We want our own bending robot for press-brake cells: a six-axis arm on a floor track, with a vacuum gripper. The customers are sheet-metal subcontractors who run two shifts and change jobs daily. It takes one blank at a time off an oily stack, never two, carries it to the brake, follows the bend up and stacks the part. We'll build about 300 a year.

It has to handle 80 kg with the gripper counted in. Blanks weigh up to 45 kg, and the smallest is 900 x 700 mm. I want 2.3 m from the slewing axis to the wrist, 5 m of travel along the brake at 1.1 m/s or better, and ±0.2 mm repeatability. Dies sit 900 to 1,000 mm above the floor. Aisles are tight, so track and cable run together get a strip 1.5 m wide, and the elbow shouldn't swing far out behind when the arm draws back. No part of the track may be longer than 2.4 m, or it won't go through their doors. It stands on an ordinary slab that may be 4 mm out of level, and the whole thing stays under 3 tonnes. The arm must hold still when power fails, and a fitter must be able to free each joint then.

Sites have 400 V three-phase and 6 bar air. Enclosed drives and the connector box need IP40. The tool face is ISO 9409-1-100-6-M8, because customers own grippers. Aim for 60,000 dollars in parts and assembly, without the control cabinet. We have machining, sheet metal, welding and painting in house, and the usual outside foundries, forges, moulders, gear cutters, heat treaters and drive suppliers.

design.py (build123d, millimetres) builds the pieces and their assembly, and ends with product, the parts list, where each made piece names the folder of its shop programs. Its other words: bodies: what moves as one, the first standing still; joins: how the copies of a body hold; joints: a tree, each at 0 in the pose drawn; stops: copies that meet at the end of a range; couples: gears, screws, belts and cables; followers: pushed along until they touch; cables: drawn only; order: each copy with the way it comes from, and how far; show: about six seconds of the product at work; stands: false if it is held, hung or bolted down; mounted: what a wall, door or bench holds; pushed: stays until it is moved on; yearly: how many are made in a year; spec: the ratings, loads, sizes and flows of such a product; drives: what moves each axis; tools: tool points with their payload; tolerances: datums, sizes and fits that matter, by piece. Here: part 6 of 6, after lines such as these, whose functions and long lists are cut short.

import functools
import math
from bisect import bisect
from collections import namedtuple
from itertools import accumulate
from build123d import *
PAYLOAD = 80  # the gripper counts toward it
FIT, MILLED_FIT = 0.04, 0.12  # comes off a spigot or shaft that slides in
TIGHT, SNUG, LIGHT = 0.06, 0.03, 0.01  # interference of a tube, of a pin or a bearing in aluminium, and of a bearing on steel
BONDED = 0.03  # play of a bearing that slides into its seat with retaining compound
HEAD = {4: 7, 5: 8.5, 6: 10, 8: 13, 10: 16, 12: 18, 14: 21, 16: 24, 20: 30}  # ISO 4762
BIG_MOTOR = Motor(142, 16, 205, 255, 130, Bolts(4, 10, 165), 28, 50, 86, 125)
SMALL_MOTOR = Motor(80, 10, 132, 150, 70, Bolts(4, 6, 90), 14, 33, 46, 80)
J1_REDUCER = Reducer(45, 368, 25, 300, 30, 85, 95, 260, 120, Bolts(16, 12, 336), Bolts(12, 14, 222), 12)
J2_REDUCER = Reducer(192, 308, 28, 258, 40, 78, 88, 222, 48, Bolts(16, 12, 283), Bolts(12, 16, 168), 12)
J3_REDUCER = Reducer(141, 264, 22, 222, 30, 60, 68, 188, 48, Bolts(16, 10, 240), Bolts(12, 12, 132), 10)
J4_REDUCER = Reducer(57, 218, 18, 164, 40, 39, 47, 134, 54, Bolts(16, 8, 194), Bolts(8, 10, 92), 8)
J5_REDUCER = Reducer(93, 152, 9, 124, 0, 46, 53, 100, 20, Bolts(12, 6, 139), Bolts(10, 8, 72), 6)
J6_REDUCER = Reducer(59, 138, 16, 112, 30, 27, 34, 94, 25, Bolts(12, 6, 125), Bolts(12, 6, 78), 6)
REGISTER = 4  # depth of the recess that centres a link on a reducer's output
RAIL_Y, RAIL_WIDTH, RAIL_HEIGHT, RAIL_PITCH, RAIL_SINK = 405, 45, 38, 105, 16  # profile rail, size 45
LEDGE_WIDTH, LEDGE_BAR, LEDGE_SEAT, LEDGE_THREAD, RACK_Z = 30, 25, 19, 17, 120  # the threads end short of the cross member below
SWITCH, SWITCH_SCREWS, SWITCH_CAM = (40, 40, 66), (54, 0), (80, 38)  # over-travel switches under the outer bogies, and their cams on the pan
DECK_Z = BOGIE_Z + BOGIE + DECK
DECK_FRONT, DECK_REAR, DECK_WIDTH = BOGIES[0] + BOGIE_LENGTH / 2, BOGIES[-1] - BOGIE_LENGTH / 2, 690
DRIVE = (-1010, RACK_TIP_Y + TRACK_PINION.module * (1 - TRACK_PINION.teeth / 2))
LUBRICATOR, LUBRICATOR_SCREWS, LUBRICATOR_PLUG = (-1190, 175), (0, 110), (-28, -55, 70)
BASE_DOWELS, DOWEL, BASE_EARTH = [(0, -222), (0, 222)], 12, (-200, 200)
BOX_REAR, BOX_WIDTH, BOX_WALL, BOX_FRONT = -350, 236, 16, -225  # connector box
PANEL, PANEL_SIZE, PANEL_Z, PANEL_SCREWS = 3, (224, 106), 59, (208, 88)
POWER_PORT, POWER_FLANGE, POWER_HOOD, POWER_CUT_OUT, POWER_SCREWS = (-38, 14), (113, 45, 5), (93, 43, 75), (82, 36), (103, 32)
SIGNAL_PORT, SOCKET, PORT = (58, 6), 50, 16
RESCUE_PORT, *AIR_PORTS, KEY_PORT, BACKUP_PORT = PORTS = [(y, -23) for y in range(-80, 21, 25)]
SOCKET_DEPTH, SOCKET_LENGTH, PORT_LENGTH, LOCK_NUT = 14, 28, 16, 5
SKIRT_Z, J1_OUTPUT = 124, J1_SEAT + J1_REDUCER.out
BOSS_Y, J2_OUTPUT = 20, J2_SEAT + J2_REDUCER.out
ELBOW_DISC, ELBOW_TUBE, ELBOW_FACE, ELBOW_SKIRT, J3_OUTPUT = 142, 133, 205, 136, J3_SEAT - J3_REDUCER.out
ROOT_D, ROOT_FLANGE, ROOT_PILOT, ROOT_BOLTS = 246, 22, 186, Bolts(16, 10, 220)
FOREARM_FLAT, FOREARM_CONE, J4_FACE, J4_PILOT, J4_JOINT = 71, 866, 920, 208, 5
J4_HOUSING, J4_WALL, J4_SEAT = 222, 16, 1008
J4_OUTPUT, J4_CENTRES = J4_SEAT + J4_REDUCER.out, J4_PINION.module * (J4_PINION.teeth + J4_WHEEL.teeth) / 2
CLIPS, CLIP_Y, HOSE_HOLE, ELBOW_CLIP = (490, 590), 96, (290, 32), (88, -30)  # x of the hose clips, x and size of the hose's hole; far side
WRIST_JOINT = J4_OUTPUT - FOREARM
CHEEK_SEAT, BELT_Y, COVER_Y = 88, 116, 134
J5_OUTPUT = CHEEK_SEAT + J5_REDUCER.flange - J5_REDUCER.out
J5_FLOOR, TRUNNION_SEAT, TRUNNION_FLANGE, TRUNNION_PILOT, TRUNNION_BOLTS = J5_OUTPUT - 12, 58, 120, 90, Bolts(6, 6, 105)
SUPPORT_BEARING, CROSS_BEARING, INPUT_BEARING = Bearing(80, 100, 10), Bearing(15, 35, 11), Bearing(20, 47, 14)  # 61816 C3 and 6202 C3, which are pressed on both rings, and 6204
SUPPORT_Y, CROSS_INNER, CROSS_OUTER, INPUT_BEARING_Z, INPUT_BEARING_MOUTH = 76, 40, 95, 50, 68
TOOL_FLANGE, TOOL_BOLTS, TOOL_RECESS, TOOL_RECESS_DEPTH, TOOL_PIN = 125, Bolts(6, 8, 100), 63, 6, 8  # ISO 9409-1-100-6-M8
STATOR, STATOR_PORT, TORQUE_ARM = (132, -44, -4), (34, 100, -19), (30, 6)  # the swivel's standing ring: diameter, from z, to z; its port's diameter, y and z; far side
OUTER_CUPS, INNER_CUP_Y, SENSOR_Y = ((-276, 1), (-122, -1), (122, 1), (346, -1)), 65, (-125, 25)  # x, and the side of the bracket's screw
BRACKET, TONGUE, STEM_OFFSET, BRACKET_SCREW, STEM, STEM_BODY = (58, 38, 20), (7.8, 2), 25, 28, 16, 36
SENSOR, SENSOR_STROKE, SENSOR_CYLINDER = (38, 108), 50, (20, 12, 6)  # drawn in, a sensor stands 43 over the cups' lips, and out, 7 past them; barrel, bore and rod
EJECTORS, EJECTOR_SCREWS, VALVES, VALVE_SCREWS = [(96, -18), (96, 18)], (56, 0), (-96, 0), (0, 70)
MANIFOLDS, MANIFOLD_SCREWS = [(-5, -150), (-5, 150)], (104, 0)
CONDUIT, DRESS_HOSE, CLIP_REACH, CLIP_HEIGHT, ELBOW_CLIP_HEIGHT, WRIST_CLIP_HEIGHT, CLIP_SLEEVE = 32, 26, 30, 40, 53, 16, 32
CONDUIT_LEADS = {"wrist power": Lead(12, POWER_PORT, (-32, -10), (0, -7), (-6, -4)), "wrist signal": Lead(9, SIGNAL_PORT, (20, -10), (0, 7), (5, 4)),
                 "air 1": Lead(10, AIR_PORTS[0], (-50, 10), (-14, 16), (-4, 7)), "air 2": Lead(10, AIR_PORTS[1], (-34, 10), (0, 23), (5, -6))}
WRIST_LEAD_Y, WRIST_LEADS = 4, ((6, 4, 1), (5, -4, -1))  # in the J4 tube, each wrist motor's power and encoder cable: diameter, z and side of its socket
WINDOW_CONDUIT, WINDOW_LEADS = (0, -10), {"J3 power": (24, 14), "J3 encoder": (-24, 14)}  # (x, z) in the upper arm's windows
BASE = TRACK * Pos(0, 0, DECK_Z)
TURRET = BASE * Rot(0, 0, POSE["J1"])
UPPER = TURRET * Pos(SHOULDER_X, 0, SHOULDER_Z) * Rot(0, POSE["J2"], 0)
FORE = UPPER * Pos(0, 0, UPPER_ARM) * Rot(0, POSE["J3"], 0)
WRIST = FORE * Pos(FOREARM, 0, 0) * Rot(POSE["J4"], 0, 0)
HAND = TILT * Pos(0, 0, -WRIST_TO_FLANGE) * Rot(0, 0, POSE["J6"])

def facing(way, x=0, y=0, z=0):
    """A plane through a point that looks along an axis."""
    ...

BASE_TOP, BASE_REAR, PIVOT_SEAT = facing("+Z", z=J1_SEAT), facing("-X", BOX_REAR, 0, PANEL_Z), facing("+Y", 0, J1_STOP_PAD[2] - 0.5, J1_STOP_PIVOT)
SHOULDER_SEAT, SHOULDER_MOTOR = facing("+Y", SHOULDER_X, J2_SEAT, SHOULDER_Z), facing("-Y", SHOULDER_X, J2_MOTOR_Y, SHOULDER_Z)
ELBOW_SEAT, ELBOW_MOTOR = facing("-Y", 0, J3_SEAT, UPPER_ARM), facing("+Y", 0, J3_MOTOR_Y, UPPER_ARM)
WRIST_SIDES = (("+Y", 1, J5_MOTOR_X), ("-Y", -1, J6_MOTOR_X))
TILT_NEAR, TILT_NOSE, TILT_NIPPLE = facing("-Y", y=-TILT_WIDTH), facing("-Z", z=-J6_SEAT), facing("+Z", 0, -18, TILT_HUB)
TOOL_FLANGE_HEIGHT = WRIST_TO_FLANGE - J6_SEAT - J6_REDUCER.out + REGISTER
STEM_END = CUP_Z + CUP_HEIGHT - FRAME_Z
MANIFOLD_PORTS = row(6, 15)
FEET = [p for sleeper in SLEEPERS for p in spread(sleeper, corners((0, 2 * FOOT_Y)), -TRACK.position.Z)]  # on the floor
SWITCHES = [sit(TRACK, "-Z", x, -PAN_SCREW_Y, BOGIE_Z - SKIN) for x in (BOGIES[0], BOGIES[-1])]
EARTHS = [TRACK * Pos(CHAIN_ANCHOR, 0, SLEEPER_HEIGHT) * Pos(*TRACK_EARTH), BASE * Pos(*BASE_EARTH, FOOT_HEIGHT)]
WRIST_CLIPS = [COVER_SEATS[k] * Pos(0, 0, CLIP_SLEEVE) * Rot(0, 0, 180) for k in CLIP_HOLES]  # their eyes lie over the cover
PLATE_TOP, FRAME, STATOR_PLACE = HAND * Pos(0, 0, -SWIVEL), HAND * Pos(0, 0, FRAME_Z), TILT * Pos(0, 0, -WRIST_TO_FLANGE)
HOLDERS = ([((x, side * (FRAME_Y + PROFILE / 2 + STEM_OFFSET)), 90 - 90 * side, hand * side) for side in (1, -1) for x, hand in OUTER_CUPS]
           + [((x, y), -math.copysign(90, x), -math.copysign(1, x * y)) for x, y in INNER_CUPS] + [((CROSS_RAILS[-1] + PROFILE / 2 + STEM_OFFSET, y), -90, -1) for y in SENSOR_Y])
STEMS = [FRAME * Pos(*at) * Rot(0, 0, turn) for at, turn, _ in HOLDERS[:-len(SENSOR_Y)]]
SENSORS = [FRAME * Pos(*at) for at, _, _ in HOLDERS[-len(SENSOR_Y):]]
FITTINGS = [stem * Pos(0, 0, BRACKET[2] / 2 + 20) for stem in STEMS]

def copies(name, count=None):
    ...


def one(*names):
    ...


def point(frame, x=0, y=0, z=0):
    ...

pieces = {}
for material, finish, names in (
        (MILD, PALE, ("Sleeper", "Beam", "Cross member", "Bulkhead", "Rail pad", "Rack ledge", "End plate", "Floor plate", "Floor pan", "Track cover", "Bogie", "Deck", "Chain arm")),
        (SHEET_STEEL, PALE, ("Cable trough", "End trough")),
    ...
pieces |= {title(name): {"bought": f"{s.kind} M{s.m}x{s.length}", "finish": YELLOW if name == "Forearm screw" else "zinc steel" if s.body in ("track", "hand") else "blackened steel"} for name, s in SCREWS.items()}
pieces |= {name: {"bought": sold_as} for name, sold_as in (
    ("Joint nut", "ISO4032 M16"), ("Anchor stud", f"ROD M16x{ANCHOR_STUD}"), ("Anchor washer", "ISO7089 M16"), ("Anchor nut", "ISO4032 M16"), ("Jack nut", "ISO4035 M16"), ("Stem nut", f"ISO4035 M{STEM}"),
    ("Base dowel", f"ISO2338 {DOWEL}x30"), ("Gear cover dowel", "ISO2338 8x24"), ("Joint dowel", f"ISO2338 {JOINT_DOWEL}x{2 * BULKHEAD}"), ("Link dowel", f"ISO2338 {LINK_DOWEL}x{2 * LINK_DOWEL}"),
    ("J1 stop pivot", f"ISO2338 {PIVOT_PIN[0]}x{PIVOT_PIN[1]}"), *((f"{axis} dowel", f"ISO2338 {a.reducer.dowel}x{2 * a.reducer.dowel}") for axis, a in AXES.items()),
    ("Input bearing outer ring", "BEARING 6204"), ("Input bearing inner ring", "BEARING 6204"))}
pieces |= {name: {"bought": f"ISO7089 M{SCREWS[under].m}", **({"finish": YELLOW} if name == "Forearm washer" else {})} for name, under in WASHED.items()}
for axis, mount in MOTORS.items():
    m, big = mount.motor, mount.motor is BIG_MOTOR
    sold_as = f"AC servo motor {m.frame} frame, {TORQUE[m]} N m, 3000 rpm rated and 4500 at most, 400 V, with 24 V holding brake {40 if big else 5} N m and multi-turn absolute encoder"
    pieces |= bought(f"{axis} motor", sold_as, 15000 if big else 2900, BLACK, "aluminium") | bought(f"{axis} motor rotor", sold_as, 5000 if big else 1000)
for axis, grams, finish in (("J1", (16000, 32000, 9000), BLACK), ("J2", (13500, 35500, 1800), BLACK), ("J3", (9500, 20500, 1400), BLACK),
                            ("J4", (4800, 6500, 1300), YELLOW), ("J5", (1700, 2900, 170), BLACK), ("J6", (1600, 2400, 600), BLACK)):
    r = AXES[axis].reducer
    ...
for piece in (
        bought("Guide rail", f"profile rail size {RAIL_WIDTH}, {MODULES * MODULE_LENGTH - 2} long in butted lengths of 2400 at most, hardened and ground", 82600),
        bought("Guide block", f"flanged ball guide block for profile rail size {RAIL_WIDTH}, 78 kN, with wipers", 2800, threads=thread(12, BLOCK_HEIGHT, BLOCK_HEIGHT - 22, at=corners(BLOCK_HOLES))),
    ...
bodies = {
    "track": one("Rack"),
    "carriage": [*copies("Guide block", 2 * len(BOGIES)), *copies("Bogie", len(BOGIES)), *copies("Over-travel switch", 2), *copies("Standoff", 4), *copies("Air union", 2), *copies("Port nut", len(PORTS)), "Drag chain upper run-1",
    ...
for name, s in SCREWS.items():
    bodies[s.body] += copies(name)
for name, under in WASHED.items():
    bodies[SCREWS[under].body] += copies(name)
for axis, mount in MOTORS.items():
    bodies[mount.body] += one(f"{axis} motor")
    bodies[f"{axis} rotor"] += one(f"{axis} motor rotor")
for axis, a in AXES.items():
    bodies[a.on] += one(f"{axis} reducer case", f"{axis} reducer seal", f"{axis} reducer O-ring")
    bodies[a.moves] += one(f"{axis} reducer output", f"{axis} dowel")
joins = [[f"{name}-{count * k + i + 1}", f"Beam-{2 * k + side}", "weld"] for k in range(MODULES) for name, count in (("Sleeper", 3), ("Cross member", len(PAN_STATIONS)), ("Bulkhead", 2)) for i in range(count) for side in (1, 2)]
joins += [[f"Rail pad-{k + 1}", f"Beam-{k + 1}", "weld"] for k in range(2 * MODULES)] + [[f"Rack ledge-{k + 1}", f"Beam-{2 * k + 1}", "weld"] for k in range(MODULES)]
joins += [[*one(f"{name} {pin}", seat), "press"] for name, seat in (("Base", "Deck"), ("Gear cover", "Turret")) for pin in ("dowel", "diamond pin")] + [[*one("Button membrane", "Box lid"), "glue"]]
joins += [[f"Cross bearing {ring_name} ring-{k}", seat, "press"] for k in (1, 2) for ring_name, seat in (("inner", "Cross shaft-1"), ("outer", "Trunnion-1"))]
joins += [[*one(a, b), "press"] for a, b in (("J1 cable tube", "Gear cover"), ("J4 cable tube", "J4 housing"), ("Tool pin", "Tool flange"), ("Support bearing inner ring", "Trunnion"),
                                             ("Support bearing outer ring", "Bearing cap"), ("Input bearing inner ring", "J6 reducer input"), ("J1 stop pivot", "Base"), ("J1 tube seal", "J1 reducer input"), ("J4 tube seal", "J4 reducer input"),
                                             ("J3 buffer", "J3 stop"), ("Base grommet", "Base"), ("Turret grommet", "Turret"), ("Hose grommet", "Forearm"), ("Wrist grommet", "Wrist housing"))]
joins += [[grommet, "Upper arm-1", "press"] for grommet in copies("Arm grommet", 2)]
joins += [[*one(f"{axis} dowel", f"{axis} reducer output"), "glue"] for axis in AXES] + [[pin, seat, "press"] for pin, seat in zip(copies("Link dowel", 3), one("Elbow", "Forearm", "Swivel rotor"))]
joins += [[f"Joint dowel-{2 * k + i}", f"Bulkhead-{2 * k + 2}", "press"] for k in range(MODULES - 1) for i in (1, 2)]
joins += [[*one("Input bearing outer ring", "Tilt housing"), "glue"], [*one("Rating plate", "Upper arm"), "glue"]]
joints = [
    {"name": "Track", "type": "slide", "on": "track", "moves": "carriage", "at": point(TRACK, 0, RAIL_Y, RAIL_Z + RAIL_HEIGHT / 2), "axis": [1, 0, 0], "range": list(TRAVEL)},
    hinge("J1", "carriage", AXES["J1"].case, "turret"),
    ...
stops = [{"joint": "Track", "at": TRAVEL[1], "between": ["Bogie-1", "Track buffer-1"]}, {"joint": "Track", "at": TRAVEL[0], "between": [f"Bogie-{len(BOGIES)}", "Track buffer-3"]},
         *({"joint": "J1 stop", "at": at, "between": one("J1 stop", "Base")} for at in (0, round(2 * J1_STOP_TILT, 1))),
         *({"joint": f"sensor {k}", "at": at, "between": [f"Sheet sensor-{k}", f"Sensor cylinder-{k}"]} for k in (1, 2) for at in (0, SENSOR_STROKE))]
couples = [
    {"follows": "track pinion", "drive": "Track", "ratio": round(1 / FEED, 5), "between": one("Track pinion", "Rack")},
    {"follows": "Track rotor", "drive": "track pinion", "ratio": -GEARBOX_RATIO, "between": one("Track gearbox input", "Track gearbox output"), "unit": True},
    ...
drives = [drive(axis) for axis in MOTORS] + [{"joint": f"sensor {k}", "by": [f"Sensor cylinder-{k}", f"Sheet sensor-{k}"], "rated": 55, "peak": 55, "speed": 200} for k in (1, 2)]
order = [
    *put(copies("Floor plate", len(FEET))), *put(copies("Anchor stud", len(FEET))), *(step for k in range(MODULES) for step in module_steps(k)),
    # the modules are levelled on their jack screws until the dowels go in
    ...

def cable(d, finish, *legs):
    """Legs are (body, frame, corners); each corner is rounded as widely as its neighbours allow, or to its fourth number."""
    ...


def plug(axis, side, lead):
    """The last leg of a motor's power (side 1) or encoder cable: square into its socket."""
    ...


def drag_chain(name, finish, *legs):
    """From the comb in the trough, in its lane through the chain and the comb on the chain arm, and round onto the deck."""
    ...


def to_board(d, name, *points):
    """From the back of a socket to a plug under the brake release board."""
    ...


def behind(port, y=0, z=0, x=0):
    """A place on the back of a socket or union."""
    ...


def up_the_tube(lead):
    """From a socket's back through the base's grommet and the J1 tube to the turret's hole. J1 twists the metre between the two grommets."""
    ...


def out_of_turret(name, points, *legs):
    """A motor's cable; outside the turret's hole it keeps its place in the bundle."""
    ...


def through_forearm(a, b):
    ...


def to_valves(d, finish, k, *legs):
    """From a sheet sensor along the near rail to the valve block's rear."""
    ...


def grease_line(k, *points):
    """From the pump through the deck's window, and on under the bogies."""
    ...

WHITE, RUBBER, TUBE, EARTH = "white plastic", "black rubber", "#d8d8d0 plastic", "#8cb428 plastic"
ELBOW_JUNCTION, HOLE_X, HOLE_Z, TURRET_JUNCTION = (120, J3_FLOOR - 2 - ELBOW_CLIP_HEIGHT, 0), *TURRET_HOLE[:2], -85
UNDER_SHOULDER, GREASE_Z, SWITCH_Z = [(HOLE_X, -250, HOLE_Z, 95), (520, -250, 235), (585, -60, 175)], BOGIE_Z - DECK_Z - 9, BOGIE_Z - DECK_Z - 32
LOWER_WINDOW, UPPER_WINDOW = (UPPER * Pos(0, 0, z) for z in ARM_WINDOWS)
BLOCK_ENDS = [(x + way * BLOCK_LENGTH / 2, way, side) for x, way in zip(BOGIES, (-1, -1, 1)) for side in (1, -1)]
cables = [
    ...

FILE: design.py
    *(drag_chain(name, RUBBER, ("carriage", BASE, [(x, -440, 25), (x, -215, 15), (x, -215, SWITCH_Z)]), ("carriage", switch, [(120 * way, 0, 32), (SWITCH[0] / 2 * way, 0, 32)]))
      for name, x, switch, way in zip(("front switch", "rear switch"), (-650, -680), SWITCHES, (-1, 1))),
    # from the backup socket to the track motor: the cell's lead to its encoder, and the release button's to its brake
    *(cable(4, RUBBER, ("carriage", BASE, [(BOX_REAR - PANEL - PORT_LENGTH, *behind(BACKUP_PORT, y)[1:]), (-520, *behind(BACKUP_PORT, y)[1:]), (DRIVE[0] + 45, 60 + y, 20), (DRIVE[0] - 20, 110 + y, 60)]), plug("Track", side, 70))
      for side, y in ((-1, 3), (1, -3))),
    *(drag_chain(name, RUBBER, ("carriage", BASE, [(DRIVE[0] - 20 * side, -330, 20), (DRIVE[0] - 20 * side, 110, 20)]), plug("Track", -side, 90)) for name, side in (("track power", -1), ("track encoder", 1))),
    drag_chain("level switch", RUBBER, ("carriage", BASE, [(DECK_REAR + 40, -320, 20), (DECK_REAR - 60, 130, 40), (DECK_REAR - 30, 165, 345), (*LUBRICATOR, 345), (*LUBRICATOR, 300)])),
    drag_chain("pump", RUBBER, ("carriage", BASE, [(DECK_REAR + 20, -300, 20), (DECK_REAR + 20, 0, 70)]), ("carriage", BASE * Pos(*LUBRICATOR) * Pos(LUBRICATOR_PLUG), [(0, -50, 0), (0, 0, 0)])),
    drag_chain("earth", EARTH, ("carriage", BASE, [(-615, -430, 20), (-615, BASE_EARTH[1], 15)]), ("carriage", EARTHS[1], [(-80, 0, 4), (-HEAD[8] / 2, 0, 4)])),
    cable(6, EARTH, ("track", EARTHS[0], [(220, -50, 15), (150, -50, 110), (80, 0, 110), (50, 0, 4), (5, 0, 4)])),
    *(grease_line(k, (x + 22 * way, 150 * side, GREASE_Z), (x + 22 * way, RAIL_Y * side, GREASE_Z), (x, RAIL_Y * side, GREASE_Z)) for k, (x, way, side) in enumerate(BLOCK_ENDS)),
    grease_line(len(BLOCK_ENDS), *((DRIVE[0], DRIVE[1] - out, z) for out, z in ((80, GREASE_Z), (80, RACK_Z + 15 - DECK_Z), (47, RACK_Z + 15 - DECK_Z)))),
    # the board's leads for brakes and cell join the motors' cables behind the sockets
    to_board(5, "controller", behind(POWER_PORT, 10), behind(POWER_PORT, 10, x=20)),
    to_board(5, "brakes", behind(POWER_PORT, 20), behind(POWER_PORT, 20, x=40)),
    to_board(4, "encoders", behind(SIGNAL_PORT, 14, -9), behind(SIGNAL_PORT, 14, -9, x=16)),
    to_board(3, "encoders", behind(BACKUP_PORT), behind(BACKUP_PORT, x=12), behind(BACKUP_PORT, 0, -36, x=16)),
    to_board(3, "brakes", behind(BACKUP_PORT, -4), behind(BACKUP_PORT, -4, x=12), behind(BACKUP_PORT, -4, -36, x=16)),
    to_board(3, "supply", behind(POWER_PORT, -30), behind(POWER_PORT, -26, x=14)),
    to_board(3, "supply", behind(KEY_PORT), behind(KEY_PORT, x=12), behind(KEY_PORT, -20, -30, x=30)),
    to_board(3, "supply", behind(RESCUE_PORT), behind(RESCUE_PORT, x=8), behind(RESCUE_PORT, 22, -25, x=16)),
    cable(3, RUBBER, ("carriage", BASE, [behind(POWER_PORT, 30, 8), behind(POWER_PORT, 30, 8, 14), behind(KEY_PORT, 3, x=14), behind(KEY_PORT, 3)])),

    cable(3, RUBBER, ("carriage", BASE, [behind(RESCUE_PORT, 3), behind(RESCUE_PORT, 3, x=10), behind(RESCUE_PORT, 20, -16, 10), behind(KEY_PORT, -20, -16, 10), behind(KEY_PORT, -3, x=10), behind(KEY_PORT, -3)])),
    *(out_of_turret(f"J1 {kind}", [(HOLE_X, -235, HOLE_Z, 60), (240, -245, 195), (140, -235, 250), (115, -215, 540), (-40, -220, 565)], plug("J1", side, 45)) for kind, side in (("power", 1), ("encoder", -1))),
    *(out_of_turret(f"J2 {kind}", [(HOLE_X, -200, HOLE_Z, 40), (390, -250, 350)], plug("J2", side, 55)) for kind, side in (("power", -1), ("encoder", 1))),
    *(out_of_turret(name, UNDER_SHOULDER, ("upper arm", UPPER, [(25 + x, 385, -255)]), ("upper arm", LOWER_WINDOW, [(x, 395, z, 90), (x, 200, z, 45)]), ("upper arm", UPPER_WINDOW, [(x, 200, z, 45)]), plug("J3", side, 107))
      for (name, (x, z)), side in zip(WINDOW_LEADS.items(), (1, -1))),
    *(cable(lead.d, TUBE if "air" in name else WHITE, *up_the_tube(lead), ("turret", TURRET, [(HOLE_X + lead.hole[0], TURRET_JUNCTION, HOLE_Z + lead.hole[1])])) for name, lead in CONDUIT_LEADS.items()),
    cable(CONDUIT, WHITE, ("turret", TURRET, [(HOLE_X, TURRET_JUNCTION, HOLE_Z), *UNDER_SHOULDER]), ("upper arm", UPPER, [(25, 385, -240)]), ("upper arm", LOWER_WINDOW, [(0, 395, WINDOW_CONDUIT[1], 100), (0, 240, WINDOW_CONDUIT[1])])),
    *(cable(lead.d, TUBE if "air" in name else WHITE, *(("upper arm", window * Pos(lead.hole[0], 0, WINDOW_CONDUIT[1] + way * lead.hole[1]), [(0, 240, 0), (0, 198 + lead.hole[1], 0)][::way])
                                                        for window, way in ((LOWER_WINDOW, 1), (UPPER_WINDOW, -1)))) for name, lead in CONDUIT_LEADS.items()),
    cable(CONDUIT, WHITE, ("upper arm", UPPER_WINDOW, [(0, 240, WINDOW_CONDUIT[1]), (0, 400, WINDOW_CONDUIT[1], 100)]), ("upper arm", UPPER, [(-200, 375, 480), (-245, 350, 770), (-440, 290, 690), (-500, 90, 490)]),
          ("forearm", FORE, [(-200, -90, 130), (-20, -160, 165), (20, *ELBOW_JUNCTION[1:], 70), ELBOW_JUNCTION])),
    *(cable(d, RUBBER, ("forearm", FORE, [(*ELBOW_JUNCTION[:2], z), (260, 10, 2 * z), (620, 25, 25 + z), (700, J4_CENTRES - 11 * side, 44)]), plug("J4", side, 30)) for d, z, side in ((6, 11, 1), (5, 6, -1))),
    *(cable(d, RUBBER, through_forearm(-WRIST_LEAD_Y, b), ("wrist", WRIST, [(-352, -WRIST_LEAD_Y, b, 24)]), plug("J5", side, 30)) for d, b, side in WRIST_LEADS),
    *(cable(d, RUBBER, through_forearm(WRIST_LEAD_Y, b), ("wrist", WRIST, [(-354, WRIST_LEAD_Y, b, 30), (-305, 12, 50 + b), (-235, 55 - b, 58)]), plug("J6", side, 44)) for d, b, side in WRIST_LEADS),
    # the dress hose: a bow for J4 between the forearm's clips and the wrist's, and a loop for J5 from there to the swivel
    cable(DRESS_HOSE, RUBBER, ("forearm", FORE, [(*ELBOW_JUNCTION[:2], -14), (HOSE_HOLE[0], -8, 0, 80), (HOSE_HOLE[0], 180, 0), (CLIPS[0] - 100, 180, -15), (CLIPS[0] - 40, CLIP_Y + CLIP_HEIGHT, -CLIP_REACH),
                                                 (CLIPS[1] + 100, CLIP_Y + CLIP_HEIGHT, -CLIP_REACH, 5 * DRESS_HOSE), (CLIPS[1] + 190, 390, -50)]),
          ("wrist", WRIST, [(-420, 390, -60)]), *(("wrist", clip, [(x, CLIP_REACH, WRIST_CLIP_HEIGHT, 5 * DRESS_HOSE)]) for clip, x in zip(WRIST_CLIPS, (80, -60))), ("wrist", WRIST, [(115, 190, -40)]),
          ("tilt", STATOR_PLACE, [(140, 350, 65), (0, STATOR_PORT[1] + 160, STATOR_PORT[2]), (0, *STATOR_PORT[1:])])),
    *(cable(d, finish, ("hand", PLATE_TOP, [(x, 54 * side, z), (x - 10, 92 * side, z), (VALVES[0] + u, 92 * side, 50), (VALVES[0] + u, 52 * side, 8), (VALVES[0] + u, 42 * side, 8)]))
      for d, finish, x, z, u, side in ((8, TUBE, -24, 25, -12, 1), (8, TUBE, -24, 25, -12, -1), (5, RUBBER, -24, 45, -24, 1))),  # from the swivel to the valves, over the inner cups' fittings
    # to each ejector its blow-off, its supply and the lead of its vacuum switch
    *(cable(d, finish, ("hand", PLATE_TOP, [(VALVES[0] + u, 42 * side, 8), (VALVES[0] + u, out * side, 14), (x + w, out * side, z), (x + w, y + 15 * side, z)]))
      for (x, y), side in zip(EJECTORS, (-1, 1)) for d, finish, u, out, w, z in ((6, TUBE, 28, 108, -12, 20), (6, TUBE, 19, 116, 0, 38), (4, RUBBER, 11, 123, 12, 46))),
    *(cable(8, TUBE, ("hand", PLATE_TOP, [(x + 12, y + 15 * side, 20), (x + 12, 95 * side, 20), (u + 20, 95 * side, 14), (u + 20, v - 11 * side, 14)])) for (x, y), (u, v), side in zip(EJECTORS, MANIFOLDS, (-1, 1))),
    *(to_valves(4, TUBE, k, ("hand", sensor, [(0, 0, BRACKET[2] / 2 + 30), (0, 0, 70)])) for k, sensor in enumerate(SENSORS)),
    *(to_valves(5, RUBBER, k + 2, (f"sensor {k + 1}", sensor, [(SENSOR[0] / 2, 0, -55), (70, 0, -55)]), ("hand", sensor, [(70, 0, 90)])) for k, sensor in enumerate(SENSORS)),
]
for (u, v), side in zip(MANIFOLDS, (-1, 1)):
    cups = sorted((at[0], k) for k, (at, _, _) in enumerate(HOLDERS[:len(STEMS)]) if at[1] * side > 0)
    cables += [cable(6, TUBE, ("hand", FITTINGS[k], [(0, -20, 12), (0, -52, 12)]), ("hand", PLATE_TOP, [((x + u + port) / 2, v + 20 * side * (1 if k < 2 * len(OUTER_CUPS) else -2), 46), (u + port, v, 58), (u + port, v, 36)]))
               for (x, k), (port, _) in zip(cups, MANIFOLD_PORTS)]


def seats(*bores, turned=()):
    """The bores that centre a reducer, a motor or a spigot are held to H7: (plane of the mouth, diameter). A turned seat is (z, diameter, size), and its diameter includes the fit."""
    features = [{"at": point(plane.location, z=-2), "d": d, "size": "H7"} for plane, d in bores]
    return {"general": "ISO 2768-mK", "features": features + [{"at": [d / 2, 0, z], "size": size} for z, d, size in turned]}


tolerances = {
    "Base": seats((BASE_TOP, J1_REDUCER.body)),
    "Turret": seats((facing("-Z", z=J1_OUTPUT - REGISTER), J1_REDUCER.carrier), (SHOULDER_SEAT, J2_REDUCER.body), (SHOULDER_MOTOR, BIG_MOTOR.pilot)),
    "Upper arm": seats((facing("-Y", y=J2_OUTPUT - REGISTER), J2_REDUCER.carrier), (ELBOW_SEAT, J3_REDUCER.body), (ELBOW_MOTOR, BIG_MOTOR.pilot)),
    "Elbow": seats((facing("+Y", y=J3_OUTPUT + REGISTER), J3_REDUCER.carrier), (facing("+X", ELBOW_FACE), ROOT_PILOT)),
    "J4 housing": seats((facing("+Z", z=J4_SEAT - J4_FACE), J4_REDUCER.body), (facing("-Z", z=-J4_JOINT), J4_PILOT), (facing("-Z", J4_CENTRES), SMALL_MOTOR.pilot)),
    "Wrist housing": seats((facing("-X", WRIST_JOINT - REGISTER), J4_REDUCER.carrier), *((facing(way, y=side * CHEEK_SEAT), J5_REDUCER.body) for way, side, _ in WRIST_SIDES)),
    "Tilt housing": seats((TILT_NOSE, J6_REDUCER.body), (facing("-Z", z=-INPUT_BEARING_MOUTH), INPUT_BEARING.outside + BONDED),
                          (facing("+Y", y=J5_OUTPUT + REGISTER), J5_REDUCER.carrier), (facing("-Y", y=-TRUNNION_SEAT), TRUNNION_PILOT)),
    "Trunnion": seats(turned=[(TRUNNION_SEAT - 3, TRUNNION_PILOT - FIT, "js6"), (SUPPORT_Y + 5, SUPPORT_BEARING.bore + LIGHT, "js6"),
                              *((z, CROSS_BEARING.outside - LIGHT, "JS6") for z in (CROSS_INNER + 5, CROSS_OUTER - 5))]),
    "Cross shaft": seats(turned=[(CROSS_INNER + 5, CROSS_BEARING.bore + LIGHT, "js6")]),
    "Bearing cap": seats(turned=[(SUPPORT_Y + 5, J5_REDUCER.body - 2 * FIT, "js7"), (SUPPORT_Y + 5, SUPPORT_BEARING.outside - SNUG, "JS7")]),
    "Tool flange": seats((facing("-Z"), TOOL_RECESS), (facing("+Z", z=TOOL_FLANGE_HEIGHT), J6_REDUCER.carrier)),
    "together": [["Bulkhead", "Bulkhead"]],
}

product = {
    "name": "Six-axis press-brake bending robot, 80 kg, on a floor track, with a vacuum gripper",
    "yearly": 300,
    "pieces": pieces,
    "bodies": bodies,
    "joins": joins,
    "joints": joints,
    "stops": stops,
    "couples": couples,
    "followers": [{"joint": "J1 stop", "between": one("J1 stop", "Turret"), "pushed": True}],
    "drives": drives,
    "tools": [{"on": "Tool flange-1", "at": point(HAND), "payload_kg": PAYLOAD}],
    "cables": cables,
    "order": order,
    "tolerances": tolerances,
    "show": [
        {"move": {"J2": 14, "J3": -4, "J5": -10}, "seconds": 0.8},
        {"move": {"J2": -10, "J3": 0, "J5": 10, "sensor 1": 43, "sensor 2": 43}, "seconds": 0.7},
        {"move": {"Track": -1500, "J1": 86, "J2": 0, "J3": 12, "J5": -12, "J6": 90, "sensor 1": 0, "sensor 2": 0}, "seconds": 1.6},
        {"move": {"J2": 12, "J3": -25, "J4": 180, "J5": -25}, "seconds": 1.5},
        {"move": {"Track": 0, "J1": 0, "J2": 0, "J3": 0, "J4": 0, "J5": 0, "J6": 0}, "seconds": 1.8},
    ],
    "stands": False,
    "mounted": copies("Floor plate", len(FEET)) + copies("Anchor stud", len(FEET)),
    "spec": {"grams": 2650000,
             "volts": 400, "ip": 40,  # of the connector box and the drives' rooms, whose covers have no gaskets; rack and pinion lie open under the deck, inside the cell's fence
             "mates": [["Tool flange-1", "PCD 100"]],
             "flows": [{"of": "air", "bar": 0.8, "in": point(STEMS[0], z=STEM_END - 20), "out": point(FITTINGS[0], 0, -18, 12), "bore": 4}]},  # one cup's way of twelve alike, and its 0.8 bar lie below the air outside
}
